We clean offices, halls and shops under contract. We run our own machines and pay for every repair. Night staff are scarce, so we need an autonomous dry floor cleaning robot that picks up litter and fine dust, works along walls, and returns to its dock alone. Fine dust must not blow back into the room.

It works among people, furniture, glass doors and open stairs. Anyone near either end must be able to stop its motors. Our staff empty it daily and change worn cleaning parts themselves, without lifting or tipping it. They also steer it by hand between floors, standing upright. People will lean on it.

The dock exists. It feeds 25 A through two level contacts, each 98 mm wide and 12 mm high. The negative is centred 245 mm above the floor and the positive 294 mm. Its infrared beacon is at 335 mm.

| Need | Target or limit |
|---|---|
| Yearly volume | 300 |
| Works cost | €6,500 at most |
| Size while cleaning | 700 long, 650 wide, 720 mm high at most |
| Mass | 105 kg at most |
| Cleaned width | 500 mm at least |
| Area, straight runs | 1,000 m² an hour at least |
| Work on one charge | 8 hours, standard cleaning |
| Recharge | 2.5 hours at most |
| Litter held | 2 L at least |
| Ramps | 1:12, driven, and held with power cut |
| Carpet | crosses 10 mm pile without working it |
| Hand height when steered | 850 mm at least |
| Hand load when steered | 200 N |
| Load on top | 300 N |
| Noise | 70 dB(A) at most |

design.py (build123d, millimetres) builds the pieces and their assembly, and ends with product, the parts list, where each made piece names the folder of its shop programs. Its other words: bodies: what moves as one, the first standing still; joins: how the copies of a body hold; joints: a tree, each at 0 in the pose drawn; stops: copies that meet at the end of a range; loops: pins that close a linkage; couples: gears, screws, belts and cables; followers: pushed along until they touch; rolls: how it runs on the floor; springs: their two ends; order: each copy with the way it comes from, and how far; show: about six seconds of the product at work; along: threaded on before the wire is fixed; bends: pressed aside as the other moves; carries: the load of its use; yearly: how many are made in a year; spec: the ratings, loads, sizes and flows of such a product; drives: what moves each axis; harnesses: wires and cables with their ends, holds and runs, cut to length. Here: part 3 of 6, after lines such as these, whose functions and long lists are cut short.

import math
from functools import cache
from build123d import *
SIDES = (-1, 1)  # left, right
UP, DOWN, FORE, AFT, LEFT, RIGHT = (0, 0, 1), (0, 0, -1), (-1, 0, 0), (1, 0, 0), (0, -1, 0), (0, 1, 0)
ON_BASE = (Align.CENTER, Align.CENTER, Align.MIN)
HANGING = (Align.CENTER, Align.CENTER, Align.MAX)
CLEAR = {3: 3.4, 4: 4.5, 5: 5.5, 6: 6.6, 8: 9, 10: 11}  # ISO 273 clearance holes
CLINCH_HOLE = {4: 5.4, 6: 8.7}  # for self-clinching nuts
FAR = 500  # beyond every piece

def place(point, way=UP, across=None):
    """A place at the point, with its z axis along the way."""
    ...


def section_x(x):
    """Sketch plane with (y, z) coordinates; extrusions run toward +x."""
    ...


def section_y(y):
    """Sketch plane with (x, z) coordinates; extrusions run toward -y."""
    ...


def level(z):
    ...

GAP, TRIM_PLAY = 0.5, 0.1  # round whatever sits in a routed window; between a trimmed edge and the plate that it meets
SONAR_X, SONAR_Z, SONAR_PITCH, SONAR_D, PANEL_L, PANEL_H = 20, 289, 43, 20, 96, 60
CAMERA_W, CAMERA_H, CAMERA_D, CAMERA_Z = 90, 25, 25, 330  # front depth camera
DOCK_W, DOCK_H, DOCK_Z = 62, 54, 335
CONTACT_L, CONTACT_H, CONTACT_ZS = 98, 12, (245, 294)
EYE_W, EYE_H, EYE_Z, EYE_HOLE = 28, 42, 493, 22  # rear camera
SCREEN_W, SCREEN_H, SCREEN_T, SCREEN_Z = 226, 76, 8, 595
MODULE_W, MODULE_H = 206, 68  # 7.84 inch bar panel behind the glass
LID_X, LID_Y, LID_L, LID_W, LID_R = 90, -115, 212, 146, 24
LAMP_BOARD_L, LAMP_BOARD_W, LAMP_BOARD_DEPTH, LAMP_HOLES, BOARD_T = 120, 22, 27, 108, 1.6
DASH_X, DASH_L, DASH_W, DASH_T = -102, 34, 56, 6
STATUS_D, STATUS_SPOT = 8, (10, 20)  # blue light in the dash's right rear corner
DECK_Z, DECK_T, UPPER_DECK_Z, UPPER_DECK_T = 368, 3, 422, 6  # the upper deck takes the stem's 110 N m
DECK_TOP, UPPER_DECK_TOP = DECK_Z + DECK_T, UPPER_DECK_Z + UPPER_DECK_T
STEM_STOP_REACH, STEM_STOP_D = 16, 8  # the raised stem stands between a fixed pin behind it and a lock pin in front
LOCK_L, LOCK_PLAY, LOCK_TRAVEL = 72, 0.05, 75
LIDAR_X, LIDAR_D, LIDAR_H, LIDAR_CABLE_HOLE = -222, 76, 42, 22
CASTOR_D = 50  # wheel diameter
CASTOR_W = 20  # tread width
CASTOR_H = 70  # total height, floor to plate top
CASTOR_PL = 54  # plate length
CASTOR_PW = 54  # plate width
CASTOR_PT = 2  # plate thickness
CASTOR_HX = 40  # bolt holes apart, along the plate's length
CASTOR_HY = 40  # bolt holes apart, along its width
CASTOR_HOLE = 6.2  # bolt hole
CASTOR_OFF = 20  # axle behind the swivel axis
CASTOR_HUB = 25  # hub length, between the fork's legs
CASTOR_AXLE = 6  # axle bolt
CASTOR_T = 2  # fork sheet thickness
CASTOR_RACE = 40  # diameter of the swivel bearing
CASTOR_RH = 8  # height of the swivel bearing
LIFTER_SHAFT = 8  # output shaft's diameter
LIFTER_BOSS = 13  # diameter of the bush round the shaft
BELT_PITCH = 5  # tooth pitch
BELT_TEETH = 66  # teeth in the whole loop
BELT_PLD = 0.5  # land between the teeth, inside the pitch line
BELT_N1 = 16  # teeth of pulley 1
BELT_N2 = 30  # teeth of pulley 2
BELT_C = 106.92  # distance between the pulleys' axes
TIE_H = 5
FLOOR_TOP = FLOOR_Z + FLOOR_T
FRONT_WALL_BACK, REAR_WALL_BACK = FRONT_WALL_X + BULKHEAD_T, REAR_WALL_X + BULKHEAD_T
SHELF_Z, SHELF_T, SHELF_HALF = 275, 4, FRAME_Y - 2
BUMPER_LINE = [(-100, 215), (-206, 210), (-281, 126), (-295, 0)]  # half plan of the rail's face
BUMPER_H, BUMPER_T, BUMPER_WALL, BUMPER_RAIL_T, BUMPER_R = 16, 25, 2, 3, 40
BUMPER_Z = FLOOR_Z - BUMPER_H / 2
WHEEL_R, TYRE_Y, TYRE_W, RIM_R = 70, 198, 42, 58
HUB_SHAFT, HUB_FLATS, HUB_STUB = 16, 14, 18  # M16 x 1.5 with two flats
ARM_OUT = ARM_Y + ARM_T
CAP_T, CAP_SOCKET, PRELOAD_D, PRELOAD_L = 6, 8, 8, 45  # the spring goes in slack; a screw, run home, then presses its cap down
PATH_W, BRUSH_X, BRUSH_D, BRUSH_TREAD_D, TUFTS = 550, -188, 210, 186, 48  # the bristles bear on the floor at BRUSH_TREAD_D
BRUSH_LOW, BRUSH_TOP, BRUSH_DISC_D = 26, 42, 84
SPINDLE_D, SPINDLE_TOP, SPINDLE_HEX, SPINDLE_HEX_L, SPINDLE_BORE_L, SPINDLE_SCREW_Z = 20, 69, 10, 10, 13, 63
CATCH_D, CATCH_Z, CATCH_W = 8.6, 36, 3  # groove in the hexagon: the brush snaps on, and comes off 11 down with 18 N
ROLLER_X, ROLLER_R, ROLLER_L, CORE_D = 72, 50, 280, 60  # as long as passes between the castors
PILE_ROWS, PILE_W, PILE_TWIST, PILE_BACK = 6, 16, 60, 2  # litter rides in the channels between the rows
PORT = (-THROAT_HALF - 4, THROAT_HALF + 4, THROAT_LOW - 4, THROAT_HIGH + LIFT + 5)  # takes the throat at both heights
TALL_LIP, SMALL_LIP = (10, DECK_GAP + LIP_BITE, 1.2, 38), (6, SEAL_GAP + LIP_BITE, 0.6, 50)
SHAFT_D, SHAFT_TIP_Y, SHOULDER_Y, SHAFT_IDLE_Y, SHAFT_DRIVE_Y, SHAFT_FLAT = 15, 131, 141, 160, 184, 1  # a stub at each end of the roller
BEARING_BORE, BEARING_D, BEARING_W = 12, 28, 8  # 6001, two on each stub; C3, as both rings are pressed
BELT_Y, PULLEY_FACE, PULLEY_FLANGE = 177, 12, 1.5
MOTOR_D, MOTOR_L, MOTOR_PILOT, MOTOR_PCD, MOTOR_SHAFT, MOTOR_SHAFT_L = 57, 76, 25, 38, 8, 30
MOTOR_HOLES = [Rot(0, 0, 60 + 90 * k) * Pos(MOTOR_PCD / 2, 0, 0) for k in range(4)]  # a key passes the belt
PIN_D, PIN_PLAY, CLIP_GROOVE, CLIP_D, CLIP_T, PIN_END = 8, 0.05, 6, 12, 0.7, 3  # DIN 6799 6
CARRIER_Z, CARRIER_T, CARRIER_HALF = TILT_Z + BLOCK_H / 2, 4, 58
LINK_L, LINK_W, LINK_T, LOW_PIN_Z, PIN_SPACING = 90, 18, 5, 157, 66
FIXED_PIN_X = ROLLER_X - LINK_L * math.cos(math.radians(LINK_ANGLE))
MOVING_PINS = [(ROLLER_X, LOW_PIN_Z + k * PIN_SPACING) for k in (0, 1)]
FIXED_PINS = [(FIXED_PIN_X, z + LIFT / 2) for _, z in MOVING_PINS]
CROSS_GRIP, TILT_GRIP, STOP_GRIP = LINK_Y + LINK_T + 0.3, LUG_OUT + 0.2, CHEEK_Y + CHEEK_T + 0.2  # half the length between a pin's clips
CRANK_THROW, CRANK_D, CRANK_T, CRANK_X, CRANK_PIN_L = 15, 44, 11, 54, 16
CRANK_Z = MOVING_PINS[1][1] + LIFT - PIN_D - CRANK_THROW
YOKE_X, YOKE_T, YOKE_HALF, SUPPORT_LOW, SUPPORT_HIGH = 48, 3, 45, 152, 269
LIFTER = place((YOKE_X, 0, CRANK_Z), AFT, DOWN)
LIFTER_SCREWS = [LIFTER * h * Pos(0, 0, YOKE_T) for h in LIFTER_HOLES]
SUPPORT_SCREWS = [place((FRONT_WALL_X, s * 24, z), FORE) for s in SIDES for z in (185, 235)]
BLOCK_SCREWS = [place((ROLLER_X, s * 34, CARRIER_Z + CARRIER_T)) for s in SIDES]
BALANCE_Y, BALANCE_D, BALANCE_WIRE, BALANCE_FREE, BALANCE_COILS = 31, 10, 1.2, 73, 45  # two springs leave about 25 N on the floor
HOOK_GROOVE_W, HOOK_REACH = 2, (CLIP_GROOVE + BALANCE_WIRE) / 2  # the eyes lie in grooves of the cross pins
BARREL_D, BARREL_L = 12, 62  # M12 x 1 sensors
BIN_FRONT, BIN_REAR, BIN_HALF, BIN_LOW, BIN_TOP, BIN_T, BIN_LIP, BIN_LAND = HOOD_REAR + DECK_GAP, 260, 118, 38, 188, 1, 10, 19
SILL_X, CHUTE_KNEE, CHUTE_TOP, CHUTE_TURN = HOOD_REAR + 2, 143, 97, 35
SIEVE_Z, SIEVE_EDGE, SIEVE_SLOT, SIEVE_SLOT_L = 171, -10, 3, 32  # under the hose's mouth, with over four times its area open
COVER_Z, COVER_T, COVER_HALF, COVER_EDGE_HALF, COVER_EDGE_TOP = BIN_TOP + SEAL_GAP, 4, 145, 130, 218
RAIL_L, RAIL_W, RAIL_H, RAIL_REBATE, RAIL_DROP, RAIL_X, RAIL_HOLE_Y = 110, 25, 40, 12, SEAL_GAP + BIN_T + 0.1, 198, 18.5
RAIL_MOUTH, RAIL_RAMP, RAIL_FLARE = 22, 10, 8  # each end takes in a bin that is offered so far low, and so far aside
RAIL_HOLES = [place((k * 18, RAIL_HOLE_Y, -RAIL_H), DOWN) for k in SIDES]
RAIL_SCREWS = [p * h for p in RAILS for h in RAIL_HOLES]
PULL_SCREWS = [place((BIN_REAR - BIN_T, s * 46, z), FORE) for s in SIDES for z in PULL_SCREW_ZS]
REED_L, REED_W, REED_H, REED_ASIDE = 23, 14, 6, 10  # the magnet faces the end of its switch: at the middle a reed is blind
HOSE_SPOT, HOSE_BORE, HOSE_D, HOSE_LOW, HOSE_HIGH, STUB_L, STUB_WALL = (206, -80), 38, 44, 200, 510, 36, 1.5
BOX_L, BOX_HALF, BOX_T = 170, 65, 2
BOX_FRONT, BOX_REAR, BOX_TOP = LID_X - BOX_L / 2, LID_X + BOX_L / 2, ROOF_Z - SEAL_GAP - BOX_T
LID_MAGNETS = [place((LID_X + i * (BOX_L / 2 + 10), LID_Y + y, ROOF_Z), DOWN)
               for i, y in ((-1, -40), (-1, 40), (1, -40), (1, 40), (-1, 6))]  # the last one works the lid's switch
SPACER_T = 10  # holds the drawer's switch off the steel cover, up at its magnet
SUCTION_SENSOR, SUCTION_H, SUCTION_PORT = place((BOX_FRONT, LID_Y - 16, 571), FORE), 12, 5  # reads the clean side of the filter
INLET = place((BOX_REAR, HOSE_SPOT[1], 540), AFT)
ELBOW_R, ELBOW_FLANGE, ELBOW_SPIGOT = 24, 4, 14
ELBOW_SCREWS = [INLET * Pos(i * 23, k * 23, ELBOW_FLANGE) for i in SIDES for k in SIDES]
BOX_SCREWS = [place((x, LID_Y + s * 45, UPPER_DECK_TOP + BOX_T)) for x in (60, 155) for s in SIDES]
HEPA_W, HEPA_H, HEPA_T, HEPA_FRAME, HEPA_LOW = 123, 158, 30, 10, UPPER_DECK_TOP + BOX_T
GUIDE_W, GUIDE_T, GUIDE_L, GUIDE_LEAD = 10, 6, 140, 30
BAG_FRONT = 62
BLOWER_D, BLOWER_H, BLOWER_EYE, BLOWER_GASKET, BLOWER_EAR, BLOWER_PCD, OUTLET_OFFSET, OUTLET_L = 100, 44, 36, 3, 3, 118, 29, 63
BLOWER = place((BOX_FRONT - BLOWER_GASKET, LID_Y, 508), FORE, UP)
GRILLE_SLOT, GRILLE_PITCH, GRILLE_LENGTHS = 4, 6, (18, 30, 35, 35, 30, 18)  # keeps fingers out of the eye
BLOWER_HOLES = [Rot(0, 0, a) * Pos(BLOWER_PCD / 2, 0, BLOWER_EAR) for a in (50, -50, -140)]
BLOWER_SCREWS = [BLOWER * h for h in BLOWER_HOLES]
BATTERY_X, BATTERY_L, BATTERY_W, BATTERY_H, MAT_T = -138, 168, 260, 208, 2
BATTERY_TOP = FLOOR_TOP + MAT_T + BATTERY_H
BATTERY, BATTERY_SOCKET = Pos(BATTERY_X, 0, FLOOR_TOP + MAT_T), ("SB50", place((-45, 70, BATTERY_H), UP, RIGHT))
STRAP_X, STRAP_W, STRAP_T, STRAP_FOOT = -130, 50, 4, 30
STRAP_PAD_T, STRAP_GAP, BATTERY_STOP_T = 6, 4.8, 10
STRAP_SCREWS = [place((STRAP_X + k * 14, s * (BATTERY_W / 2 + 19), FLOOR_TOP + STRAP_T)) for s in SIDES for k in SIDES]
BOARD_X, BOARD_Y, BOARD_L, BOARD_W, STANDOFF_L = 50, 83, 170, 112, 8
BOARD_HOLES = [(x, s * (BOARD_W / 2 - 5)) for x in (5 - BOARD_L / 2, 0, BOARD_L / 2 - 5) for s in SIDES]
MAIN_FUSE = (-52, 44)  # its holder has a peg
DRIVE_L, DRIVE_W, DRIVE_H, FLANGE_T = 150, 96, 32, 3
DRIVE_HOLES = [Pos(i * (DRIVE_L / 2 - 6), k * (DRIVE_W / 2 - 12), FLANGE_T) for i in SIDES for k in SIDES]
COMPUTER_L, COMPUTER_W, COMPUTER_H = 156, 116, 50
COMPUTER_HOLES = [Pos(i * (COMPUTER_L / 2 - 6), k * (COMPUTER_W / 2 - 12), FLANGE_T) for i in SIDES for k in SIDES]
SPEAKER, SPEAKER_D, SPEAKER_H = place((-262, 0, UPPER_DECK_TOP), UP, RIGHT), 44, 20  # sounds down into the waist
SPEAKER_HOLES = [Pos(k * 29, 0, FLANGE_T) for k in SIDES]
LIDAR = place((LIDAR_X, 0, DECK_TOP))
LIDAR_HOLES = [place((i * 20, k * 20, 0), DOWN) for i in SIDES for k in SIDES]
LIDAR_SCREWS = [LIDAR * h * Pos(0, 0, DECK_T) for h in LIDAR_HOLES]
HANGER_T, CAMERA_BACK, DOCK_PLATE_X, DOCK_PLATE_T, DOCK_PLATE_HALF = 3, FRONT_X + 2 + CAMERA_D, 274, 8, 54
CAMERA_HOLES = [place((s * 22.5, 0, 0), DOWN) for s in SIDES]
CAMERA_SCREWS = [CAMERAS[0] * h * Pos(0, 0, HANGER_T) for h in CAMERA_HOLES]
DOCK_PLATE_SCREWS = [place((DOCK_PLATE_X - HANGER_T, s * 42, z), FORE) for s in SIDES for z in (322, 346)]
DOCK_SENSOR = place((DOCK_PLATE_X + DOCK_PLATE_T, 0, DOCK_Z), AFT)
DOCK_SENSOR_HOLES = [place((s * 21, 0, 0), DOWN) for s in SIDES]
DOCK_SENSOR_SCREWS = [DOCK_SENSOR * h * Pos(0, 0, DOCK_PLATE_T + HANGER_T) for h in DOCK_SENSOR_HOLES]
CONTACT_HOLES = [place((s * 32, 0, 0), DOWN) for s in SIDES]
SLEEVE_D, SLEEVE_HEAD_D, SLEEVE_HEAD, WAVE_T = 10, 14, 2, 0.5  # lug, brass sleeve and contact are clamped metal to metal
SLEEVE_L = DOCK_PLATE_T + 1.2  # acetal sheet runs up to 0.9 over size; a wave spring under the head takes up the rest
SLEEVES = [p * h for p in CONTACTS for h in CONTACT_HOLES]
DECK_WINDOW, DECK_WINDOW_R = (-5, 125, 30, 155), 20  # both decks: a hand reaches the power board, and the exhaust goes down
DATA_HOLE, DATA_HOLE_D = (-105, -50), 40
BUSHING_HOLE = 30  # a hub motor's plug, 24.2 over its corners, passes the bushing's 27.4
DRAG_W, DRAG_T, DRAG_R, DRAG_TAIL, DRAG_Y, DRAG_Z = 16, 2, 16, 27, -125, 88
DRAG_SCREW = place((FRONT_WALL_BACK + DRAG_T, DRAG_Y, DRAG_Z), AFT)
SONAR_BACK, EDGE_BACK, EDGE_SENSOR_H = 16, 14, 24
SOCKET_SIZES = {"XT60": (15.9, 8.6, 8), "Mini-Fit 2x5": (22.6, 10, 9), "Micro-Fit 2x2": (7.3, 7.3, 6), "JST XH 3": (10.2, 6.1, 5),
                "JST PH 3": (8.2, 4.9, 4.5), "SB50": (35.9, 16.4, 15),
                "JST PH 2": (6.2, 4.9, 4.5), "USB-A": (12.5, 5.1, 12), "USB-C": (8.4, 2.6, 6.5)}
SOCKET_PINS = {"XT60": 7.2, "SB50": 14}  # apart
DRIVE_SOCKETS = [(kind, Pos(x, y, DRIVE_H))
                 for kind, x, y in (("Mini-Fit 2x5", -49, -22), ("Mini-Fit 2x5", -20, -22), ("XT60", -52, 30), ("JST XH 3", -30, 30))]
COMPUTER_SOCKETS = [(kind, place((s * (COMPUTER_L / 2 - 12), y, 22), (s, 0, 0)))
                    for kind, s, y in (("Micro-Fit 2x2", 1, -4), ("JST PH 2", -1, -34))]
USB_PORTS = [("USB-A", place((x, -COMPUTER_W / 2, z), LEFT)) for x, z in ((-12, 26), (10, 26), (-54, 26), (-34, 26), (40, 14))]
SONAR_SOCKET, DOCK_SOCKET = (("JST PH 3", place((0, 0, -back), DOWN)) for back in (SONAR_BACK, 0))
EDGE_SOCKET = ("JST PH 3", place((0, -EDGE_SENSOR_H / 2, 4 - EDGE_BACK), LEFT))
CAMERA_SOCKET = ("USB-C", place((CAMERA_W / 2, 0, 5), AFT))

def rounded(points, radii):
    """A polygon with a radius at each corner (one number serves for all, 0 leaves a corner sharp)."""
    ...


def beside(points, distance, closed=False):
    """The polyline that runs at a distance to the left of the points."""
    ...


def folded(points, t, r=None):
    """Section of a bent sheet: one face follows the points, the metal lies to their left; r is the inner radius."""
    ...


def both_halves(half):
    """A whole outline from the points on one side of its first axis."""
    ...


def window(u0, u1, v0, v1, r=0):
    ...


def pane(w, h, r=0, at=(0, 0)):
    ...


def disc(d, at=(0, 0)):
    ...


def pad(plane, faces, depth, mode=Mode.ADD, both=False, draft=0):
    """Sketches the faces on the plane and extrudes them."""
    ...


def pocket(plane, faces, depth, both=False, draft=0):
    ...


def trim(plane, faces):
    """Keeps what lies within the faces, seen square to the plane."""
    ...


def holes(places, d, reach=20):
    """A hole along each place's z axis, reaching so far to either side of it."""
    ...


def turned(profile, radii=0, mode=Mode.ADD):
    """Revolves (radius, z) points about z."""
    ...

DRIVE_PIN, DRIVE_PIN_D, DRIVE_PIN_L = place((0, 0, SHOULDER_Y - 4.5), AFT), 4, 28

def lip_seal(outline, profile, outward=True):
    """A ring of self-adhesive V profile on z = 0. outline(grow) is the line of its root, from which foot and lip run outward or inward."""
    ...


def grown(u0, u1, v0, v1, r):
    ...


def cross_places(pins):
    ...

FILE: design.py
def make_carrier():
    """Both uprights of the parallelograms in one U."""
    top = MOVING_PINS[1][1] + 11
    with BuildPart() as carrier:
        pad(section_x(ROLLER_X),
            folded([(-CARRIER_HALF, top), (-CARRIER_HALF, CARRIER_Z), (CARRIER_HALF, CARRIER_Z), (CARRIER_HALF, top)], CARRIER_T), 20,
            both=True)
        trim(Plane.XZ, window(ROLLER_X - 13, ROLLER_X + 13, 0, top - 1, 9))
        holes(cross_places(MOVING_PINS), PIN_D, FAR)
        holes(BLOCK_SCREWS, CLEAR[6], 6)
    return carrier.part


def make_lift_support():
    tip = FIXED_PIN_X + 13
    with BuildPart() as support:
        pad(level(SUPPORT_LOW),
            folded([(tip, CARRIER_HALF), (FRONT_WALL_BACK, CARRIER_HALF), (FRONT_WALL_BACK, -CARRIER_HALF), (tip, -CARRIER_HALF)],
                   CARRIER_T), SUPPORT_HIGH - SUPPORT_LOW)
        holes(cross_places(FIXED_PINS), PIN_D, FAR)
        holes(SUPPORT_SCREWS, CLINCH_HOLE[6])
    return support.part


def make_motor_yoke():
    root, face = FRONT_WALL_BACK + CARRIER_T, YOKE_X + YOKE_T
    with BuildPart() as yoke:
        pad(level(CRANK_Z - 20), folded([(root, -YOKE_HALF), (face, -YOKE_HALF), (face, YOKE_HALF), (root, YOKE_HALF)], YOKE_T),
            SUPPORT_HIGH - CRANK_Z + 20)
        holes(cross_places(FIXED_PINS), PIN_D + 5, FAR)
        holes([LIFTER], LIFTER_BOSS + 1)
        holes(LIFTER_SCREWS, CLEAR[4])
    return yoke.part


def make_link():
    with BuildPart() as link:
        with BuildSketch():
            with Locations((LINK_L / 2, 0)):
                SlotCenterToCenter(LINK_L, LINK_W)
        extrude(amount=LINK_T)
        holes([place((x, 0, 0)) for x in (0, LINK_L)], PIN_D + 2)  # H7, for the bushes
    return link.part


def clipped_pin(grip):
    with BuildPart() as pin:
        pad(Plane.XY, disc(PIN_D - PIN_PLAY), grip + PIN_END, both=True)
        chamfer(pin.edges().filter_by(GeomType.CIRCLE), 0.5)
        for s in SIDES:
            pocket(level(s * grip), disc(2 * PIN_D) - disc(CLIP_GROOVE), s * (CLIP_T + 0.1))
    return pin.part


def make_cross_pin():
    with BuildPart() as pin:
        add(clipped_pin(CROSS_GRIP))
        for s in SIDES:
            pocket(level(s * BALANCE_Y), disc(2 * PIN_D) - disc(CLIP_GROOVE), HOOK_GROOVE_W / 2, both=True)
    return pin.part


def make_tilt_pin():
    return clipped_pin(TILT_GRIP)


def make_stem_stop_pin():
    return clipped_pin(STOP_GRIP)


CRANK_SET_Z = 5


def make_crank():
    with BuildPart() as crank:
        pad(Plane.XY, disc(CRANK_D) - disc(LIFTER_SHAFT), CRANK_T)
        chamfer(crank.edges().filter_by(GeomType.CIRCLE), 0.5)
        holes([place((CRANK_THROW, 0, 0))], 6)
        holes([place((-CRANK_D / 2, 0, CRANK_SET_Z), AFT)], 5, CRANK_D / 2)
    return crank.part

# ---------------------------------------------------------------- bin and air path
def make_bin_trough():
    half = [(BIN_HALF + BIN_LIP, BIN_TOP - BIN_T), (BIN_HALF, BIN_TOP - BIN_T), (BIN_HALF, BIN_LOW)]
    with BuildPart() as trough:
        pad(section_x(BIN_FRONT + BIN_T), folded([*((-y, z) for y, z in half), *half[::-1]], BIN_T), BIN_REAR - BIN_FRONT - 2 * BIN_T)
    return trough.part


def bin_end(x, way):
    """An end of the bin; its top is turned in as a land for the cover's seal."""
    line = [(x, BIN_LOW), (x, BIN_TOP), (x + way * BIN_LAND, BIN_TOP)]
    with BuildPart() as end:
        pad(section_y(0), folded(line[::-way], BIN_T), BIN_HALF, both=True)
        trim(section_x(0), window(-BIN_HALF, BIN_HALF, BIN_LOW, BIN_TOP, [2 * BIN_T, 2 * BIN_T, 0, 0]))
        pocket(level(BIN_TOP), [pane(2 * FAR, 2.4, 0, (0, s * BIN_HALF)) for s in SIDES], -3)  # the weld closes these corners
    return end.part


def make_bin_front():
    with BuildPart() as end:
        add(bin_end(BIN_FRONT, 1))
        pocket(section_x(BIN_FRONT), window(*PORT, 6), BIN_T)
    return end.part


def make_bin_back():
    with BuildPart() as end:
        add(bin_end(BIN_REAR, -1))
        holes(PULL_SCREWS, CLEAR[4])
    return end.part


def make_bin_chute():
    """Its sill reaches through the port to the throat, so that what stalls on the ramp stays in the drawer."""
    sill = PORT[2] + BIN_T
    edge = CHUTE_KNEE + (CHUTE_TOP - sill) / math.tan(math.radians(CHUTE_TURN))
    with BuildPart() as chute:
        pad(section_y(0), folded([(edge, CHUTE_TOP), (CHUTE_KNEE, sill), (BIN_FRONT + BIN_T, sill)], BIN_T), BIN_HALF - BIN_T, both=True)
        pad(level(sill), window(SILL_X, BIN_FRONT + BIN_T, PORT[0] + 6, PORT[1] - 6, [2, 0, 0, 2]), -BIN_T)
    return chute.part


def make_bin_sieve():
    """Keeps paper and wrappers out of the hose, and comes out with the drawer to be knocked clean."""
    wall, front, rear = BIN_T - BIN_HALF, BIN_FRONT + BIN_T, BIN_REAR - BIN_T
    with BuildPart() as sieve:
        pad(section_x(front), folded([(wall, SIEVE_Z), (SIEVE_EDGE, SIEVE_Z), (SIEVE_EDGE, BIN_TOP - 2 * BIN_T)], BIN_T), rear - front)
        with BuildSketch(level(SIEVE_Z)):
            with Locations(((front + rear) / 2, (wall + SIEVE_EDGE) / 2)), GridLocations(SIEVE_SLOT_L + 5, 2 * SIEVE_SLOT, 3, 16):
                SlotOverall(SIEVE_SLOT_L, SIEVE_SLOT)
        extrude(amount=BIN_T, mode=Mode.SUBTRACT)
    return sieve.part


def make_bin_cover():
    """Closes the bin from above; the door's magnets catch on its upturned edge."""
    with BuildPart() as cover:
        pad(section_y(0), folded([(REAR_WALL_BACK, COVER_Z), (BIN_REAR, COVER_Z), (BIN_REAR, COVER_EDGE_TOP)], COVER_T), COVER_EDGE_HALF,
            both=True)
        pad(level(COVER_Z), window(REAR_WALL_BACK, BIN_REAR - 10, -COVER_HALF, COVER_HALF), COVER_T)
        pocket(level(COVER_Z), disc(HOSE_BORE + 0.2, HOSE_SPOT), COVER_T)
        pocket(level(COVER_Z), window(BIN_REAR - 2 * COVER_T - GAP, FAR, -22, 22), COVER_EDGE_TOP)  # no steel between switch and magnet
        holes(RAIL_SCREWS, 4, RAIL_H + COVER_T)
    return cover.part


def make_switch_spacer():
    with BuildPart() as spacer:
        pad(Plane.XY, pane(REED_L, REED_W, 1), SPACER_T)
    return spacer.part


def make_cover_seal():
    """Leans inward, so that the bin's rounded front edge lays it over."""
    return lip_seal(grown(REAR_WALL_BACK + 1, BIN_REAR - 9, -BIN_HALF - BIN_LIP, BIN_HALF + BIN_LIP, 8), SMALL_LIP, outward=False)


def rail_ramp(end):
    """Line of the ramp at one end of a rail, from the rail's top to its end face."""
    return [(end * (RAIL_L / 2 - RAIL_MOUTH * (1 + RAIL_DROP / RAIL_RAMP)), 0), (end * RAIL_L / 2, -RAIL_DROP - RAIL_RAMP)]


def make_bin_rail():
    with BuildPart() as rail:
        pad(Plane.YZ, window(0, RAIL_W, -RAIL_H, 0) - window(0, RAIL_REBATE, -RAIL_DROP, 0), RAIL_L / 2, both=True)
        for k in SIDES:
            tip = k * RAIL_L / 2
            pocket(Plane.XZ, rounded([*rail_ramp(k), (tip, 0)], 0), -RAIL_REBATE - RAIL_FLARE)
            pocket(Plane.XY, rounded([(tip - k * RAIL_MOUTH, 0), (tip, 0), (tip, RAIL_FLARE)], 0), -RAIL_H)
        holes(RAIL_HOLES, CLEAR[4], RAIL_H)
    return rail.part


def make_hose_stub():
    with BuildPart() as stub:
        pad(Plane.XY, disc(HOSE_BORE) - disc(HOSE_BORE - 2 * STUB_WALL), STUB_L)
    return stub.part


def make_elbow():
    x, y = HOSE_SPOT
    z = INLET.position.Z
    with BuildPart() as elbow:
        with BuildLine() as path:
            FilletPolyline((BOX_REAR - ELBOW_SPIGOT, y, z), (x, y, z), (x, y, HOSE_HIGH - 26), radius=ELBOW_R)
        pad(Plane(INLET), pane(56, 56, 5), ELBOW_FLANGE)
        for d, mode in ((HOSE_BORE, Mode.ADD), (HOSE_BORE - 4, Mode.SUBTRACT)):
            with BuildSketch(Plane(INLET).offset(-ELBOW_SPIGOT)):
                Circle(d / 2)
            sweep(path=path.wire(), mode=mode)
        holes(ELBOW_SCREWS, CLEAR[4], 5)
    return elbow.part


def make_filter_box():
    """Floor and rear wall."""
    with BuildPart() as box:
        pad(section_y(LID_Y), folded([(BOX_FRONT + BOX_T, UPPER_DECK_TOP), (BOX_REAR, UPPER_DECK_TOP), (BOX_REAR, BOX_TOP)], BOX_T),
            BOX_HALF - BOX_T, both=True)
        holes([INLET], HOSE_BORE + 0.6)
        holes(ELBOW_SCREWS, CLINCH_HOLE[4])
        holes(BOX_SCREWS, CLEAR[5])
    return box.part


def make_box_front():
    with BuildPart() as front:
        pad(section_y(LID_Y), window(BOX_FRONT, BOX_FRONT + BOX_T, UPPER_DECK_TOP, BOX_TOP), BOX_HALF - BOX_T, both=True)
        with BuildSketch(Plane(BLOWER)):
            for k, length in enumerate(GRILLE_LENGTHS):
                with Locations((0, GRILLE_PITCH * (k - (len(GRILLE_LENGTHS) - 1) / 2))):
                    SlotOverall(length, GRILLE_SLOT)
        extrude(amount=-BLOWER_GASKET - BOX_T, mode=Mode.SUBTRACT)
        holes([SUCTION_SENSOR], SUCTION_PORT + 0.3)
        holes(BLOWER_SCREWS, CLINCH_HOLE[4])
    return front.part


def make_box_side():
    with BuildPart() as side:
        pad(Plane.XZ, rounded([(BOX_FRONT, UPPER_DECK_TOP), (BOX_REAR, UPPER_DECK_TOP), (BOX_REAR, BOX_TOP), (BOX_FRONT, BOX_TOP)],
                              [0, 2 * BOX_T, 0, 0]), BOX_T / 2, both=True)
    return side.part


def make_filter_guide():
    """Its tapered top leads the cassette onto the seal."""
    with BuildPart() as guide:
        pad(Plane.XZ, rounded([(0, 0), (GUIDE_W, 0), (GUIDE_W, GUIDE_L), (GUIDE_W / 2, GUIDE_L), (0, GUIDE_L - GUIDE_LEAD)], 2), GUIDE_T / 2,
            both=True)
    return guide.part


def make_box_rim():
    """Flat land for the lid's seal and magnets."""
    with BuildPart() as rim:
        pad(Plane.XY, pane(LID_L - 6, LID_W - 6, LID_R - 3) - pane(BOX_L - 2 * BOX_T, 2 * (BOX_HALF - BOX_T), 1), BOX_T)
        pocket(Plane.XY, pane(32, 44, 6, (LID_L / 2, 0)), BOX_T)
        pocket(Plane.XY, pane(38, 32, 3, (-LID_L / 2, LID_MAGNETS[-1].position.Y - LID_Y + REED_ASIDE / 2)),
               BOX_T)  # no steel between switch and magnet
    return rim.part


def make_lid_seal():
    x, y = BOX_L / 2 - BOX_T - 1, BOX_HALF - BOX_T - 1
    return lip_seal(grown(-x, x, -y, y, 4), SMALL_LIP)


def make_filter_seal():
    """The guides hold the cassette's frame against it."""
    y = HEPA_W / 2 - HEPA_FRAME
    return lip_seal(grown(-y, y, HEPA_FRAME, HEPA_H - HEPA_FRAME, 4), SMALL_LIP)


def make_blower_gasket():
    with BuildPart() as gasket:
        pad(Plane.XY, blower_foot() - disc(BLOWER_EYE), -BLOWER_GASKET)
        holes(BLOWER_HOLES, CLEAR[4])
    return gasket.part


SILENCER_T = 12


def make_silencer_ring():
    with BuildPart() as ring:
        pad(Plane.XY, pane(48, 60, 10) - disc(BLOWER_EYE - 4), SILENCER_T)
    return ring.part


# ---------------------------------------------------------------- mounts of the electrics
def make_battery_mat():
    with BuildPart() as mat:
        pad(Plane.XY, pane(BATTERY_L, BATTERY_W, 8), MAT_T)
    return mat.part


def make_battery_strap():
    half = [(BATTERY_W / 2 + STRAP_FOOT, FLOOR_TOP), (BATTERY_W / 2 + 0.8, FLOOR_TOP), (BATTERY_W / 2 + 0.8, BATTERY_TOP + STRAP_GAP)]
    with BuildPart() as strap:
        pad(section_x(STRAP_X), folded([*((-y, z) for y, z in half), *half[::-1]], STRAP_T), STRAP_W / 2, both=True)
        holes(STRAP_SCREWS, CLEAR[6], 5)
    return strap.part


def make_strap_pad():
    with BuildPart() as rubber:
        pad(Plane.XY, pane(20, 20, 4), STRAP_PAD_T)
    return rubber.part


def make_battery_stop():
    with BuildPart() as block:
        pad(Plane.XY, window(-15, 15, 0, 24, [0, 0, 4, 4]), BATTERY_STOP_T)
    return block.part


def make_camera_hanger():
    with BuildPart() as hanger:
        pad(section_y(0), folded([(CAMERA_BACK + 32, DECK_Z), (CAMERA_BACK, DECK_Z), (CAMERA_BACK, CAMERA_Z - 14)], HANGER_T), CAMERA_W / 2,
            both=True)
        holes(CAMERA_SCREWS, CLEAR[3], 5)
        holes(LIDAR_SCREWS, 7, 5)
        holes([LIDAR], LIDAR_CABLE_HOLE)
    return hanger.part


def make_dock_hanger():
    with BuildPart() as hanger:
        pad(section_y(0), folded([(DOCK_PLATE_X, 312), (DOCK_PLATE_X, DECK_Z), (DOCK_PLATE_X - 32, DECK_Z)], HANGER_T), DOCK_PLATE_HALF - 2,
            both=True)
        holes([DOCK_SENSOR], 20)
        holes(DOCK_PLATE_SCREWS + DOCK_SENSOR_SCREWS, CLEAR[4], 5)
    return hanger.part


def make_dock_plate():
    """Insulates the charging contacts."""
    with BuildPart() as plate:
        pad(section_x(DOCK_PLATE_X), window(-DOCK_PLATE_HALF, DOCK_PLATE_HALF, CONTACT_ZS[0] - 12, DECK_Z - 5, 5), DOCK_PLATE_T)
        holes([DOCK_SENSOR], 20)
        holes(DOCK_PLATE_SCREWS, 4)
        holes(DOCK_SENSOR_SCREWS, CLEAR[4])
        holes(SLEEVES, SLEEVE_D + 0.2)
    return plate.part


SLEEVE_PROFILE = [(SLEEVE_D / 2, 0), (SLEEVE_D / 2, SLEEVE_L), (SLEEVE_HEAD_D / 2, SLEEVE_L), (SLEEVE_HEAD_D / 2, SLEEVE_L + SLEEVE_HEAD)]


def make_contact_sleeve():
    with BuildPart() as sleeve:
        turned([(CLEAR[5] / 2, 0), *SLEEVE_PROFILE, (CLEAR[5] / 2, SLEEVE_PROFILE[-1][1])])
    return sleeve.part


def make_charge_contact():
    with BuildPart() as bar:
        Box(CONTACT_L, CONTACT_H, CONTACT_H, align=ON_BASE)
        holes(CONTACT_HOLES, 5)
    return bar.part


def make_power_board():
    with BuildPart() as board:
        pad(Plane.XY, pane(BOARD_L, BOARD_W), BOARD_T)
        holes([place((*p, 0)) for p in BOARD_HOLES], 3.2)
        holes([place((*MAIN_FUSE, 0))], 2.4)
    return board.part


def make_lamp_board():
    with BuildPart() as board:
        pad(Plane.XY, pane(LAMP_BOARD_L, LAMP_BOARD_W), BOARD_T)
        holes([place((s * LAMP_HOLES / 2, 0, 0)) for s in SIDES], 3.2)
    return board.part


# ---------------------------------------------------------------- bought units
HUB_IN = TYRE_Y - ARM_OUT  # a hub motor's z runs outward from the swing arm
HUB_OUT = HUB_IN + TYRE_W
HUB_BEARING_ZS = (HUB_IN + 1, HUB_OUT - 12)
HUB_CORE_Z, HUB_CORE_L, HUB_BRAKE_L = HUB_IN + 17, 17, 11.7


def make_hub_stator():
    with BuildPart() as stator:
        turned([(0, -HUB_STUB), (HUB_SHAFT / 2, -HUB_STUB), (HUB_SHAFT / 2, 0), (11, 0), (11, HUB_IN), (8.5, HUB_IN), (8.5, HUB_OUT - 3),
                (0, HUB_OUT - 3)])
        pocket(Plane.XY, [pane(HUB_SHAFT, 4, 0, (0, s * (HUB_FLATS / 2 + 2))) for s in SIDES], -HUB_STUB)
        with BuildSketch(level(HUB_CORE_Z)):  # laminated core with 18 wound teeth
            Circle(RIM_R - 9)
            with PolarLocations(RIM_R - 16, 18):
                Rectangle(20, 4, mode=Mode.SUBTRACT)
        extrude(amount=HUB_CORE_L)
        pocket(level(HUB_BEARING_ZS[1] - GAP), disc(44) - disc(17), HUB_CORE_L)
    return stator.part


def make_hub_brake():
    """Part of the hub motor: springs press its lining on the rotor's inner cover unless its coil is fed. Drawn released."""
    with BuildPart() as brake:
        pad(level(HUB_CORE_Z), disc(2 * RIM_R - 24) - disc(46), -HUB_BRAKE_L)
    return brake.part


def make_hub_bearing():
    with BuildPart() as bearing:  # 6003, part of the hub motor
        pad(Plane.XY, disc(35) - disc(17.06), 10)
    return bearing.part


def make_hub_rotor():
    a, b = HUB_IN, HUB_OUT
    with BuildPart() as rotor:
        turned([(17.5, a + 1), (RIM_R, a + 1), (RIM_R, b - 1), (RIM_R - 12, b - 1), (RIM_R - 14, b - 3), (28, b - 3), (23, b + 3),
                (0, b + 3), (0, b - 2), (17.5, b - 2),
                (17.5, b - 11), (21, b - 11), (21, b - 7), (RIM_R - 8.5, b - 7), (RIM_R - 8.5, a + 5), (21, a + 5), (21, a + 11),
                (17.5, a + 11)])
        with BuildSketch(level(b - 1)):  # heads of the cover screws
            with PolarLocations(RIM_R - 6, 6):
                Circle(3)
        extrude(amount=1.5)
    return rotor.part


def make_tyre():
    middle = HUB_IN + TYRE_W / 2
    grooves = [(WHEEL_R - deep, middle + k * 8 + dz) for k in (-1, 0, 1) for deep, dz in ((0, -1), (2, -1), (2, 1), (0, 1))]
    with BuildPart() as tyre:
        turned([(RIM_R, HUB_IN), (WHEEL_R, HUB_IN), *grooves, (WHEEL_R, HUB_OUT), (RIM_R, HUB_OUT)], [0, 9, *(0 for _ in grooves), 9, 0])
    return tyre.part


def make_brush_disc():
    """Two sprung fingers in its socket catch in the spindle's groove."""
    r, tip, root = SPINDLE_HEX / 2 + 0.1, CATCH_D / 2 + 0.1, BRUSH_LOW + 2
    finger = [(r, root), (r + 1.6, root), (r + 1.6, CATCH_Z + 2.5), (r, CATCH_Z + 2.5), (tip, CATCH_Z + 1.2), (tip, CATCH_Z + 0.6),
              (r, CATCH_Z - 0.1)]
    with BuildPart() as hub:
        turned([(0, BRUSH_LOW), (BRUSH_DISC_D / 2, BRUSH_LOW), (BRUSH_DISC_D / 2, BRUSH_TOP - 4), (20, BRUSH_TOP), (0, BRUSH_TOP)])
        hexagon(BRUSH_TOP, 2 * r, root - BRUSH_TOP, Mode.SUBTRACT)
        pocket(level(root), pane(5.5, 2 * r + 6), BRUSH_TOP - root)
        for s in SIDES:
            pad(Plane.YZ, rounded([(s * y, z) for y, z in finger], 0), 2, both=True)
    return hub.part


def make_bristles():
    root, tread, tip = BRUSH_DISC_D / 2, BRUSH_TREAD_D / 2, BRUSH_D / 2
    with BuildPart() as tufts:
        turned([(root, BRUSH_LOW + 1), (tread, 0), (tip, 0), (tip, 1), (tread + 1, 4), (root, BRUSH_LOW + 9)])
        with BuildSketch():
            with PolarLocations(0, TUFTS):
                add(rounded([(root + 5, -0.2), (tread, -0.9), (tip + 1, -4), (tip + 1, 4), (tread, 0.9), (root + 5, 0.2)], 0))
        extrude(amount=BRUSH_TOP, mode=Mode.SUBTRACT)
    return tufts.part


def make_roller_core():
    """Tube with slotted end caps."""
    end, r = ROLLER_L / 2, CORE_D / 2
    with BuildPart() as core:
        half = [(r, end), (SHAFT_D / 2 + 0.1, end), (SHAFT_D / 2 + 0.1, end - 14), (r - 3, end - 14)]
        turned(both_halves(half))
        for s in SIDES:
            pocket(level(s * (DRIVE_PIN.position.Z - DRIVE_PIN_D / 2 - 0.3)), pane(DRIVE_PIN_L + 2, DRIVE_PIN_D + 0.2), s * 20)
    return core.part


def make_roller_pile():
    """Rows in a V whose ends lead, so that litter works toward the throat."""
    with BuildSketch() as section:
        with PolarLocations(ROLLER_R / 2, PILE_ROWS, 90):
            Rectangle(ROLLER_R + 2, PILE_W)
        Circle(ROLLER_R, mode=Mode.INTERSECT)
        Circle(CORE_D / 2 + PILE_BACK)
    with BuildPart() as pile:
        add(Solid.extrude_linear_with_rotation(section.face(), (0, 0, 0), (0, 0, ROLLER_L / 2), PILE_TWIST))
        mirror(about=Plane.XY)
        holes([Location()], CORE_D, ROLLER_L)
    return pile.part


def make_roller_motor():
    with BuildPart() as motor:
        pad(Plane.XY, disc(MOTOR_D), -MOTOR_L)
        chamfer(motor.edges().filter_by(GeomType.CIRCLE), 1.5)
        pad(Plane.XY, disc(MOTOR_PILOT), 2)
        pocket(level(2), disc(MOTOR_SHAFT + 0.1), 6 - MOTOR_L)
        holes(MOTOR_HOLES, 4, 8)
    return motor.part


def make_roller_motor_shaft():
    with BuildPart() as shaft:
        pad(level(MOTOR_SHAFT_L), disc(MOTOR_SHAFT), 8.2 - MOTOR_L - MOTOR_SHAFT_L)
        pocket(level(MOTOR_SHAFT_L), window(MOTOR_SHAFT / 2 - 0.5, MOTOR_SHAFT, -MOTOR_SHAFT, MOTOR_SHAFT), -22)
    return shaft.part


def belt_phase(teeth):
    """Angle from straight down to a belt tooth on the pulley with so many teeth."""
    r1, r2 = (n * BELT_PITCH / (2 * math.pi) for n in (BELT_N1, BELT_N2))
    on_second = round((BELT_C + r2 * math.pi / 2) / BELT_PITCH)
    x, y = belt_point((BELT_TEETH - 2.5 if teeth == BELT_N1 else on_second + 0.5) * BELT_PITCH, 0)
    return math.degrees(math.atan2(y, x - BELT_C * (teeth == BELT_N2)))


def pulley(teeth, bore, hub, hub_l, screw, flanges):
    """T5 pulley; z = 0 is the middle of its teeth."""
    r, edge = teeth * BELT_PITCH / (2 * math.pi) - BELT_PLD, PULLEY_FACE / 2
    with BuildPart() as wheel:
        with BuildSketch():
            Circle(r)
            with PolarLocations(r, teeth, 90 + belt_phase(teeth)):
                add(rounded([(-1.9, -0.9), (0.3, -1.8), (0.3, 1.8), (-1.9, 0.9)], 0), mode=Mode.SUBTRACT)
        extrude(amount=edge, both=True)
        for s in flanges:
            pad(level(s * edge), disc(2 * r + 4), s * PULLEY_FLANGE)
        pad(level(-edge), disc(hub), -PULLEY_FLANGE - hub_l)
        holes([Location()], bore)
        holes([place((hub / 2, 0, -edge - PULLEY_FLANGE - hub_l / 2), AFT)], screw, hub / 2)
    return wheel.part


MOTOR_PULLEY, ROLLER_PULLEY = (BELT_N1, MOTOR_SHAFT, 18, 6, 4, SIDES), (BELT_N2, BEARING_BORE, 34, 8, 5, ())  # the small one guides the belt


def make_motor_pulley():
    return pulley(*MOTOR_PULLEY)


def make_roller_pulley():
    return pulley(*ROLLER_PULLEY)


def blower_foot():
    with BuildSketch() as foot:
        Circle(BLOWER_D / 2)
        with Locations(*(h * Pos(-6, 0, -BLOWER_EAR) for h in BLOWER_HOLES)):
            SlotCenterToCenter(12, 14)
    return foot.sketch


def make_blower():
    outlet = Plane((0, OUTLET_OFFSET, BLOWER_H / 2), RIGHT, FORE)
    with BuildPart() as scroll:
        pad(Plane.XY, disc(BLOWER_D), BLOWER_H)
        fillet(scroll.edges().group_by(Axis.Z)[-1], 3)
        pad(Plane.XY, blower_foot(), BLOWER_EAR)
        pad(level(BLOWER_H), disc(50), 20)  # motor and its driver
        pad(outlet, disc(BLOWER_EYE), OUTLET_L)
        pocket(level(3), disc(BLOWER_D - 6), BLOWER_H - 6)
        pocket(outlet, disc(BLOWER_EYE - 4), OUTLET_L)
        pocket(Plane.XY, disc(BLOWER_EYE), 3)
        pocket(Plane.XY, disc(6.1), BLOWER_H + 16)
        holes(BLOWER_HOLES, CLEAR[4], 5)
    return scroll.part


def make_impeller():
    with BuildPart() as impeller:
        pad(level(BLOWER_H - 8), disc(70), 2)
        pad(level(BLOWER_H - 8), disc(6), 23.9)
        with BuildSketch(level(BLOWER_H - 8)):
            with PolarLocations(26, 7):
                Rectangle(17, 1.5, rotation=35)
        extrude(amount=-28)
    return impeller.part


def make_hepa_filter():
    half, frame = HEPA_W / 2, HEPA_FRAME
    with BuildPart() as cassette:
        pad(Plane.YZ, window(-half, half, 0, HEPA_H), HEPA_T)
        chamfer(cassette.edges().filter_by(Axis.Y).group_by(Axis.Z)[0], 2)
        pocket(Plane.YZ, window(frame - half, half - frame, frame, HEPA_H - frame), HEPA_T)
        with BuildSketch(level(frame)):
            with Locations((HEPA_T / 2 + 4, 0)), GridLocations(0, 7, 1, 15):
                Rectangle(HEPA_T - 10, 0.8)
        extrude(amount=HEPA_H - 2 * frame)
        pad(level(HEPA_H), window(HEPA_T, HEPA_T + 28, -28, 28, [0, 14, 14, 0]) - window(HEPA_T + 2, HEPA_T + 22, -22, 22, 8), -4)  # pull loop
    return cassette.part


def make_dust_bag():
    rear, half, low, high = BOX_REAR - BOX_T - 3, BOX_HALF - 5, HEPA_LOW + 8, BOX_TOP - 10
    with BuildPart() as bag:
        pad(section_y(LID_Y), window(BAG_FRONT, rear, low, high, 12), half, both=True)
        pocket(section_y(LID_Y), window(BAG_FRONT + 1, rear - 2, low + 1, high - 1, 11), half - 1, both=True)
        holes([INLET], HOSE_BORE - 1)
        pocket(section_x(BAG_FRONT), [pane(4, 100, 0, (LID_Y + 14 * k, (low + high) / 2)) for k in range(-3, 4)], 1)
    return bag.part


def make_hose():
    with BuildPart() as hose:
        pad(Plane.XY, disc(HOSE_D) - disc(HOSE_BORE), HOSE_HIGH - HOSE_LOW)
    return hose.part


def make_hose_clamp():
    with BuildPart() as clamp:
        pad(Plane.XY, [disc(HOSE_D + 1.6), pane(9, 20, 2, (HOSE_D / 2 + 4, 0))], 9)
        pocket(Plane.XY, disc(HOSE_D), 9)
    return clamp.part


def make_battery():
    with BuildPart() as battery:
        Box(BATTERY_L, BATTERY_W, BATTERY_H, align=ON_BASE)
        fillet(battery.edges(), 5)
        sockets([BATTERY_SOCKET])
    return battery.part


def sockets(listed):
    for kind, mouth in listed:
        w, h, depth = SOCKET_SIZES[kind]
        pins = [disc(4, (s * SOCKET_PINS[kind] / 2, 0)) for s in SIDES if kind in SOCKET_PINS]
        pocket(Plane(mouth), pane(w, h) - pins if pins else pane(w, h), -depth)


def flanged_case(length, width, height, screws, ports):
    with BuildPart() as case:
        pad(Plane.XY, pane(length, width, 3), FLANGE_T)
        pad(Plane.XY, pane(length - 24, width, 3), height)
        holes(screws, CLEAR[4], 5)
        sockets(ports)
    return case.part


def make_wheel_drive():
    return flanged_case(DRIVE_L, DRIVE_W, DRIVE_H, DRIVE_HOLES, DRIVE_SOCKETS)


def make_computer():
    with BuildPart() as computer:
        add(flanged_case(COMPUTER_L, COMPUTER_W, COMPUTER_H, COMPUTER_HOLES, COMPUTER_SOCKETS + USB_PORTS))
        pocket(level(COMPUTER_H), [pane(5, COMPUTER_W, 0, (8 * k, 0)) for k in range(-7, 8)], -10)  # fins
        for x in (10, 45):  # Wi-Fi and cellular aerials
            pad(section_y(COMPUTER_W / 2), disc(8, (x, 22)), -12)
            pad(level(16), disc(10, (x, COMPUTER_W / 2 + 12)), 85)
    return computer.part


def make_speaker():
    with BuildPart() as speaker:
        pad(Plane.XY, disc(SPEAKER_D), SPEAKER_H)
        pad(Plane.XY, pane(70, 14, 5), FLANGE_T)
        Cone(SPEAKER_D / 2 - 5, 5, 6, align=ON_BASE, mode=Mode.SUBTRACT)
        holes(SPEAKER_HOLES, CLEAR[4], 5)
    return speaker.part


def make_lidar():
    r = LIDAR_D / 2
    with BuildPart() as lidar:
        turned([(0, 0), (r, 0), (r, 18), (r - 3, 19), (r - 5, LIDAR_H), (0, LIDAR_H)], [0, 0, 0, 0, 4, 0])
        holes(LIDAR_HOLES, 3, 6)
    return lidar.part


def make_depth_camera():
    with BuildPart() as camera:
        pad(Plane.XY, pane(CAMERA_W, CAMERA_H, 8), CAMERA_D)
        pocket(level(CAMERA_D), [disc(d, (x, 0)) for x, d in ((-32, 9), (-18, 9), (4, 6), (32, 9))], -0.6)
        holes(CAMERA_HOLES, 3, 5)
        sockets([CAMERA_SOCKET])
    return camera.part


def make_rear_camera():
    with BuildPart() as camera:
        pad(Plane.XY, pane(EYE_W, EYE_H, EYE_W / 2 - 0.5), 3)
        fillet(camera.edges().group_by(Axis.Z)[-1], 1.5)
        pad(Plane.XY, disc(EYE_HOLE - 0.6), -18)
        pocket(level(3), disc(12), -1)
    return camera.part


def make_dock_sensor():
    with BuildPart() as sensor:
        pad(Plane.XY, pane(DOCK_W, DOCK_H, 6), 14)
        fillet(sensor.edges().group_by(Axis.Z)[-1], 1.5)
        pocket(level(14), [pane(16, DOCK_H - 12, 4, (s * 16, 0)) for s in SIDES], -1)
        holes(DOCK_SENSOR_HOLES, 4, 8)
        sockets([DOCK_SOCKET])
    return sensor.part


def make_sonar():
    with BuildPart() as sonar:
        pad(Plane.XY, pane(PANEL_L - 24, PANEL_H - 28, 5), -SONAR_BACK)
        pad(Plane.XY, [disc(SONAR_D, (s * SONAR_PITCH / 2, 0)) for s in SIDES], 2.5)
        pocket(level(2.5), [disc(SONAR_D - 5, (s * SONAR_PITCH / 2, 0)) for s in SIDES], -1)
        sockets([SONAR_SOCKET])
    return sonar.part


def make_edge_sensor():
    with BuildPart() as sensor:
        pad(Plane.XY, pane(44, EDGE_SENSOR_H, 4), -EDGE_BACK)
        sockets([EDGE_SOCKET])
    return sensor.part


@cache
def make_barrel_sensor():
    with BuildPart() as sensor:
        pad(Plane.XY, disc(BARREL_D), BARREL_L)
    return sensor.part


def make_guard_switch():
    with BuildPart() as reed:
        pad(Plane.XY, pane(REED_L, REED_W, 1), REED_H)
    return reed.part


def make_suction_sensor():
    with BuildPart() as sensor:
        pad(Plane.XY, pane(30, 18, 2), SUCTION_H)
        pad(Plane.XY, disc(SUCTION_PORT) - disc(2), -BOX_T - 2)
    return sensor.part


def make_screen():
    with BuildPart() as screen:
        pad(Plane.XY, pane(SCREEN_W, SCREEN_H, 5), 1.5)
        pad(Plane.XY, pane(MODULE_W, MODULE_H, 1), -SCREEN_T)
    return screen.part


def make_dash():
    with BuildPart() as dash:
        pad(Plane.XY, pane(DASH_L, DASH_W, 6), 1)
        pad(Plane.XY, pane(DASH_L - 9, DASH_W - 15, 3), -DASH_T)
        pad(level(1), [disc(10, (-6, s * 15)) for s in SIDES], 1)
    return dash.part


def make_status_light():
    with BuildPart() as lens:
        pad(level(1), disc(STATUS_D, STATUS_SPOT), 3)
        fillet(lens.edges().group_by(Axis.Z)[-1], 2.5)
    return lens.part


def make_lock_pin():
    r = (STEM_STOP_D - PIN_PLAY) / 2
    with BuildPart() as pin:
        turned([(0, -LOCK_L), (r - 1, -LOCK_L), (r, 1 - LOCK_L), (r, 0), (7, 0), (7, 3), (5.5, 5), (5.5, 14), (10, 17), (10, 20), (3.5, 20),
                (3.5, 24), (0, 24)])
    return pin.part


def make_drag_strap():
    line = [(FRONT_WALL_BACK, DRAG_Z + DRAG_W / 2), (FRONT_WALL_BACK, 0), (FRONT_WALL_BACK + DRAG_TAIL, 0)]
    with BuildPart() as strap:
        pad(section_y(DRAG_Y), folded(line, DRAG_T, DRAG_R), DRAG_W / 2, both=True)
        holes([DRAG_SCREW], CLEAR[4])
    return strap.part


def make_bumper():
    line = both_halves(BUMPER_LINE)[::-1]
    with BuildPart() as edge:
        pad(level(BUMPER_Z), folded(line, BUMPER_T, BUMPER_R + BUMPER_RAIL_T), BUMPER_H / 2 - GAP, both=True)
        pocket(level(BUMPER_Z), folded(beside(line, BUMPER_WALL), BUMPER_T - 2 * BUMPER_WALL, BUMPER_R + BUMPER_RAIL_T + BUMPER_WALL)
               & window(-FAR, BUMPER_LINE[0][0] - 5, -FAR, FAR), BUMPER_H / 2 - GAP - BUMPER_WALL, both=True)
    return edge.part


# ---------------------------------------------------------------- standard parts
BUTTON_HEADS = {3: (5.7, 1.65, 2), 4: (7.6, 2.2, 2.5), 5: (9.5, 2.75, 3), 6: (10.5, 3.3, 4)}  # ISO 7380: across, high, key
CAP_HEADS = {3: (5.5, 2.5), 4: (7, 3), 5: (8.5, 4), 6: (10, 5), 8: (13, 6)}  # ISO 4762: across, key


def hexagon(z, across, depth, mode=Mode.ADD):
    with BuildSketch(level(z)) as sketch:
        RegularPolygon(across / 2, 6, major_radius=False)
    extrude(sketch.sketch, depth, dir=UP, mode=mode)


@cache
def button_screw(d, length):
    across, high, key = BUTTON_HEADS[d]
    with BuildPart() as screw:
        turned([(0, -length), (d / 2, -length), (d / 2, 0), (across / 2, 0), (across / 2, 0.2 * high), (0.38 * across, 0.68 * high),
                (0.24 * across, high), (0, high)])
        hexagon(high, key, -0.6 * high, Mode.SUBTRACT)
    return screw.part


@cache
def cap_screw(d, length):
    across, key = CAP_HEADS[d]
    with BuildPart() as screw:
        turned([(0, -length), (d / 2, -length), (d / 2, 0), (across / 2, 0), (across / 2, d), (0, d)])
        hexagon(d, key, -d / 2, Mode.SUBTRACT)
    return screw.part

def make_preload_screw():
    with BuildPart() as screw:  # ISO 4017
        hexagon(0, 13, 5.3)
        pad(Plane.XY, disc(PRELOAD_D), -PRELOAD_L)
    return screw.part


@cache
def tapping_screw(d, length):
    with BuildPart() as screw:
        turned([(0, -length), (0.1 * d, -length), (d / 2, 0.8 * d - length), (d / 2, 0), (0.95 * d, 0), (0.95 * d, 0.48 * d),
                (0.62 * d, 0.83 * d), (0, 0.83 * d)])
    return screw.part


@cache
def set_screw(d, length):
    with BuildPart() as screw:
        turned([(0, -length), (0.38 * d, -length), (d / 2, 0.12 * d - length), (d / 2, 0), (0, 0)])
        hexagon(0, d / 2, -d / 2, Mode.SUBTRACT)
    return screw.part


SHOULDER_SCREWS = {8: (6, 11, 13, 5.5), 16: (12, 18, 24, 11)}  # ISO 7379: thread, its length, head across, high


@cache
def shoulder_screw(d, length):
    """z = 0 is the face that its shoulder seats on."""
    thread, reach, across, high = SHOULDER_SCREWS[d]
    r = d / 2 - 0.02
    with BuildPart() as screw:
        turned([(0, -reach), (thread / 2, -reach), (thread / 2, 0), (r, 0), (r, length), (across / 2, length), (across / 2, length + high),
                (0, length + high)])
        hexagon(length + high, d / 2, -0.6 * high, Mode.SUBTRACT)
    return screw.part


@cache
def nut(d, across, high, collar=0):
    with BuildPart() as body:
        hexagon(0, across, high)
        if collar:
            pad(level(high), disc(across - 1), collar)
        holes([Location()], d)
    return body.part


CLINCH_BODIES = {4: (7.9, 2), 6: (11, 4)}  # across, high


@cache
def clinch_nut(d):
    across, high = CLINCH_BODIES[d]
    with BuildPart() as body:
        pad(Plane.XY, disc(across), high)
        pad(Plane.XY, disc(CLINCH_HOLE[d]), -0.9)
        holes([Location()], d)
    return body.part


THUMB_HEADS = {6: (24, 5)}  # DIN 653: across, high


def thumb_screw(d, length):
    across, high = THUMB_HEADS[d]
    with BuildPart() as screw:
        pad(Plane.XY, disc(across), high)
        chamfer(screw.edges().filter_by(GeomType.CIRCLE), 0.5)
        pad(Plane.XY, disc(d), -length)
    return screw.part


@cache
def ring(bore, outer, high):
    with BuildPart() as body:
        pad(Plane.XY, disc(outer) - disc(bore) if bore else disc(outer), high)
    return body.part


@cache
def flanged_bush(bore, length, flange):
    """ISO 3547; the flange lies under z = 0."""
    with BuildPart() as bush:
        turned([(bore / 2, -1), (flange / 2, -1), (flange / 2, 0), (bore / 2 + 1, 0), (bore / 2 + 1, length - 1), (bore / 2, length - 1)])
    return bush.part


def make_e_clip():
    with BuildPart() as clip:
        pad(Plane.XY, disc(CLIP_D) - disc(CLIP_GROOVE) - rounded([(0, -2.4), (CLIP_D, -4), (CLIP_D, 4), (0, 2.4)], 0), CLIP_T)
    return clip.part


def make_standoff():
    with BuildPart() as standoff:
        hexagon(0, 5.5, STANDOFF_L)
        pad(Plane.XY, disc(3), -6)
        pocket(level(STANDOFF_L), disc(3), -6)
    return standoff.part


def make_snap_bushing():
    """Nylon edge guard for cables; its flange lies on z = 0."""
    r, t = BUSHING_HOLE / 2, SHELF_T
    with BuildPart() as bushing:
        turned([(r - 1.3, -t - 6), (r - 0.3, -t - 6), (r + 0.5, -t - 0.05), (r - 0.1, -t - 0.05), (r - 0.1, 0), (r + 2, 0), (r + 2, 1.5),
                (r - 1.3, 1.5)], [0, 0, 0, 0, 0, 0, 0.5, 1])
        pocket(Plane.XY, [pane(3, 3 * r), pane(3 * r, 3)], -t - 6)
    return bushing.part


def edging(opening, t):
    """Rubber U-channel round an opening in a deck; opening(grow) gives its outline."""
    with BuildPart() as channel:
        pad(level(-1), opening(4) - opening(-1.5), t + 2)
        pocket(Plane.XY, opening(5) - opening(0), t)
    return channel.part


def window_edging(t):
    return edging(grown(*DECK_WINDOW, DECK_WINDOW_R), t)


def hole_edging(t):
    return edging(lambda grow: disc(DATA_HOLE_D + 2 * grow, DATA_HOLE), t)


def rubber_foot(d, high):
    with BuildPart() as foot:
        Cone(d / 2 - 1, d / 2, high, align=HANGING)
    return foot.part


def make_tie_mount():
    with BuildPart() as mount:
        pad(Plane.XY, pane(19, 19, 2), 1.5)
        pad(Plane.XY, pane(9, 6), TIE_H)
        pocket(Plane.XZ, window(-2.5, 2.5, 1.5, TIE_H - 1.5), 5, both=True)
    return mount.part


# ---------------------------------------------------------------- catalogue units
def make_castor_plate():
    with BuildPart() as plate:
        with Locations((0, 0, -CASTOR_PT / 2)):
            Box(CASTOR_PL, CASTOR_PW, CASTOR_PT)
        fillet(plate.edges().filter_by(Axis.Z), 2.5 * CASTOR_PT)
        with GridLocations(CASTOR_HX, CASTOR_HY, 2, 2):
            Hole(CASTOR_HOLE / 2)
        with Locations((0, 0, -CASTOR_PT)):  # upper ball race
            Cone(0.36 * CASTOR_RACE, 0.46 * CASTOR_RACE, 0.45 * CASTOR_RH, rotation=(180, 0, 0), align=ON_BASE)
        floor = CASTOR_PT + CASTOR_RH + CASTOR_T
        with Locations((0, 0, -floor / 2 - 0.2)):  # king pin, riveted under the fork
            Cylinder(CASTOR_AXLE / 2 + 1, floor + 0.4 - CASTOR_PT)
        with Locations((0, 0, -floor - 0.2)):
            Cone(0.8 * CASTOR_AXLE + 1, 0.6 * CASTOR_AXLE, 0.3 * CASTOR_AXLE, rotation=(180, 0, 0), align=ON_BASE)
        Cylinder(0.8 * CASTOR_AXLE, CASTOR_PT, mode=Mode.SUBTRACT)  # the pin's head lies sunk in the plate
    return plate.part


def make_castor_fork():
    top, axle = -CASTOR_PT - CASTOR_RH, CASTOR_D / 2 - CASTOR_H
    with BuildPart() as fork:
        with BuildSketch(Plane.YZ):  # bent sheet: a crown and two legs
            with Locations((0, top - CASTOR_H)):
                RectangleRounded(CASTOR_HUB + 2 * CASTOR_T, 2 * CASTOR_H, 2.5 * CASTOR_T)
                RectangleRounded(CASTOR_HUB, 2 * CASTOR_H - 2 * CASTOR_T, 1.5 * CASTOR_T, mode=Mode.SUBTRACT)
        extrude(amount=2 * CASTOR_D, both=True)
        with BuildSketch(Plane.XZ):  # outline from the side
            with Locations((-CASTOR_OFF, axle)):
                Circle(1.3 * CASTOR_AXLE)
            with Locations((0, top - CASTOR_RH / 2)):
                Rectangle(CASTOR_RACE, CASTOR_RH)
            make_hull()
        extrude(amount=CASTOR_D, both=True, mode=Mode.INTERSECT)
        with Locations((0, 0, top)):  # lower ball race
            Cone(CASTOR_RACE / 2, 0.46 * CASTOR_RACE, 0.5 * CASTOR_RH, align=ON_BASE)
        with Locations((0, 0, top)):
            Cylinder(CASTOR_AXLE / 2 + 1.1, 3 * CASTOR_RH, mode=Mode.SUBTRACT)
        with Locations(Location((-CASTOR_OFF, 0, axle), (90, 0, 0))):
            Cylinder(CASTOR_AXLE / 2, CASTOR_HUB + 2 * CASTOR_T + 1.6 * CASTOR_AXLE)
        for side in (-1, 1):  # bolt head and nut
            with BuildSketch(Plane((-CASTOR_OFF, side * (CASTOR_HUB / 2 + CASTOR_T), axle), (1, 0, 0), (0, side, 0))):
                RegularPolygon(0.8 * CASTOR_AXLE, 6, major_radius=False)
            extrude(amount=0.65 * CASTOR_AXLE)
    return fork.part


def make_castor_wheel():
    with BuildPart() as wheel:
        with Locations(Location((-CASTOR_OFF, 0, CASTOR_D / 2 - CASTOR_H), (90, 0, 0))):
            Cylinder(CASTOR_D / 2, CASTOR_W)
        fillet(wheel.edges().filter_by(GeomType.CIRCLE), 0.16 * CASTOR_W)
        for side in (-1, 1):
            with Locations(Location((-CASTOR_OFF, side * CASTOR_W / 2, CASTOR_D / 2 - CASTOR_H), (90, 0, 0))):
                Cylinder(0.38 * CASTOR_D, 0.06 * CASTOR_W, mode=Mode.SUBTRACT)  # the rim lies in from the tread
                Cylinder(0.33 * CASTOR_D, 0.6 * CASTOR_W, mode=Mode.SUBTRACT)
        with Locations(Location((-CASTOR_OFF, 0, CASTOR_D / 2 - CASTOR_H), (90, 0, 0))):
            Cylinder(0.9 * CASTOR_AXLE + 2, CASTOR_HUB - 0.4)
            Cylinder(CASTOR_AXLE / 2 + 0.1, 2 * CASTOR_HUB, mode=Mode.SUBTRACT)
    return wheel.part
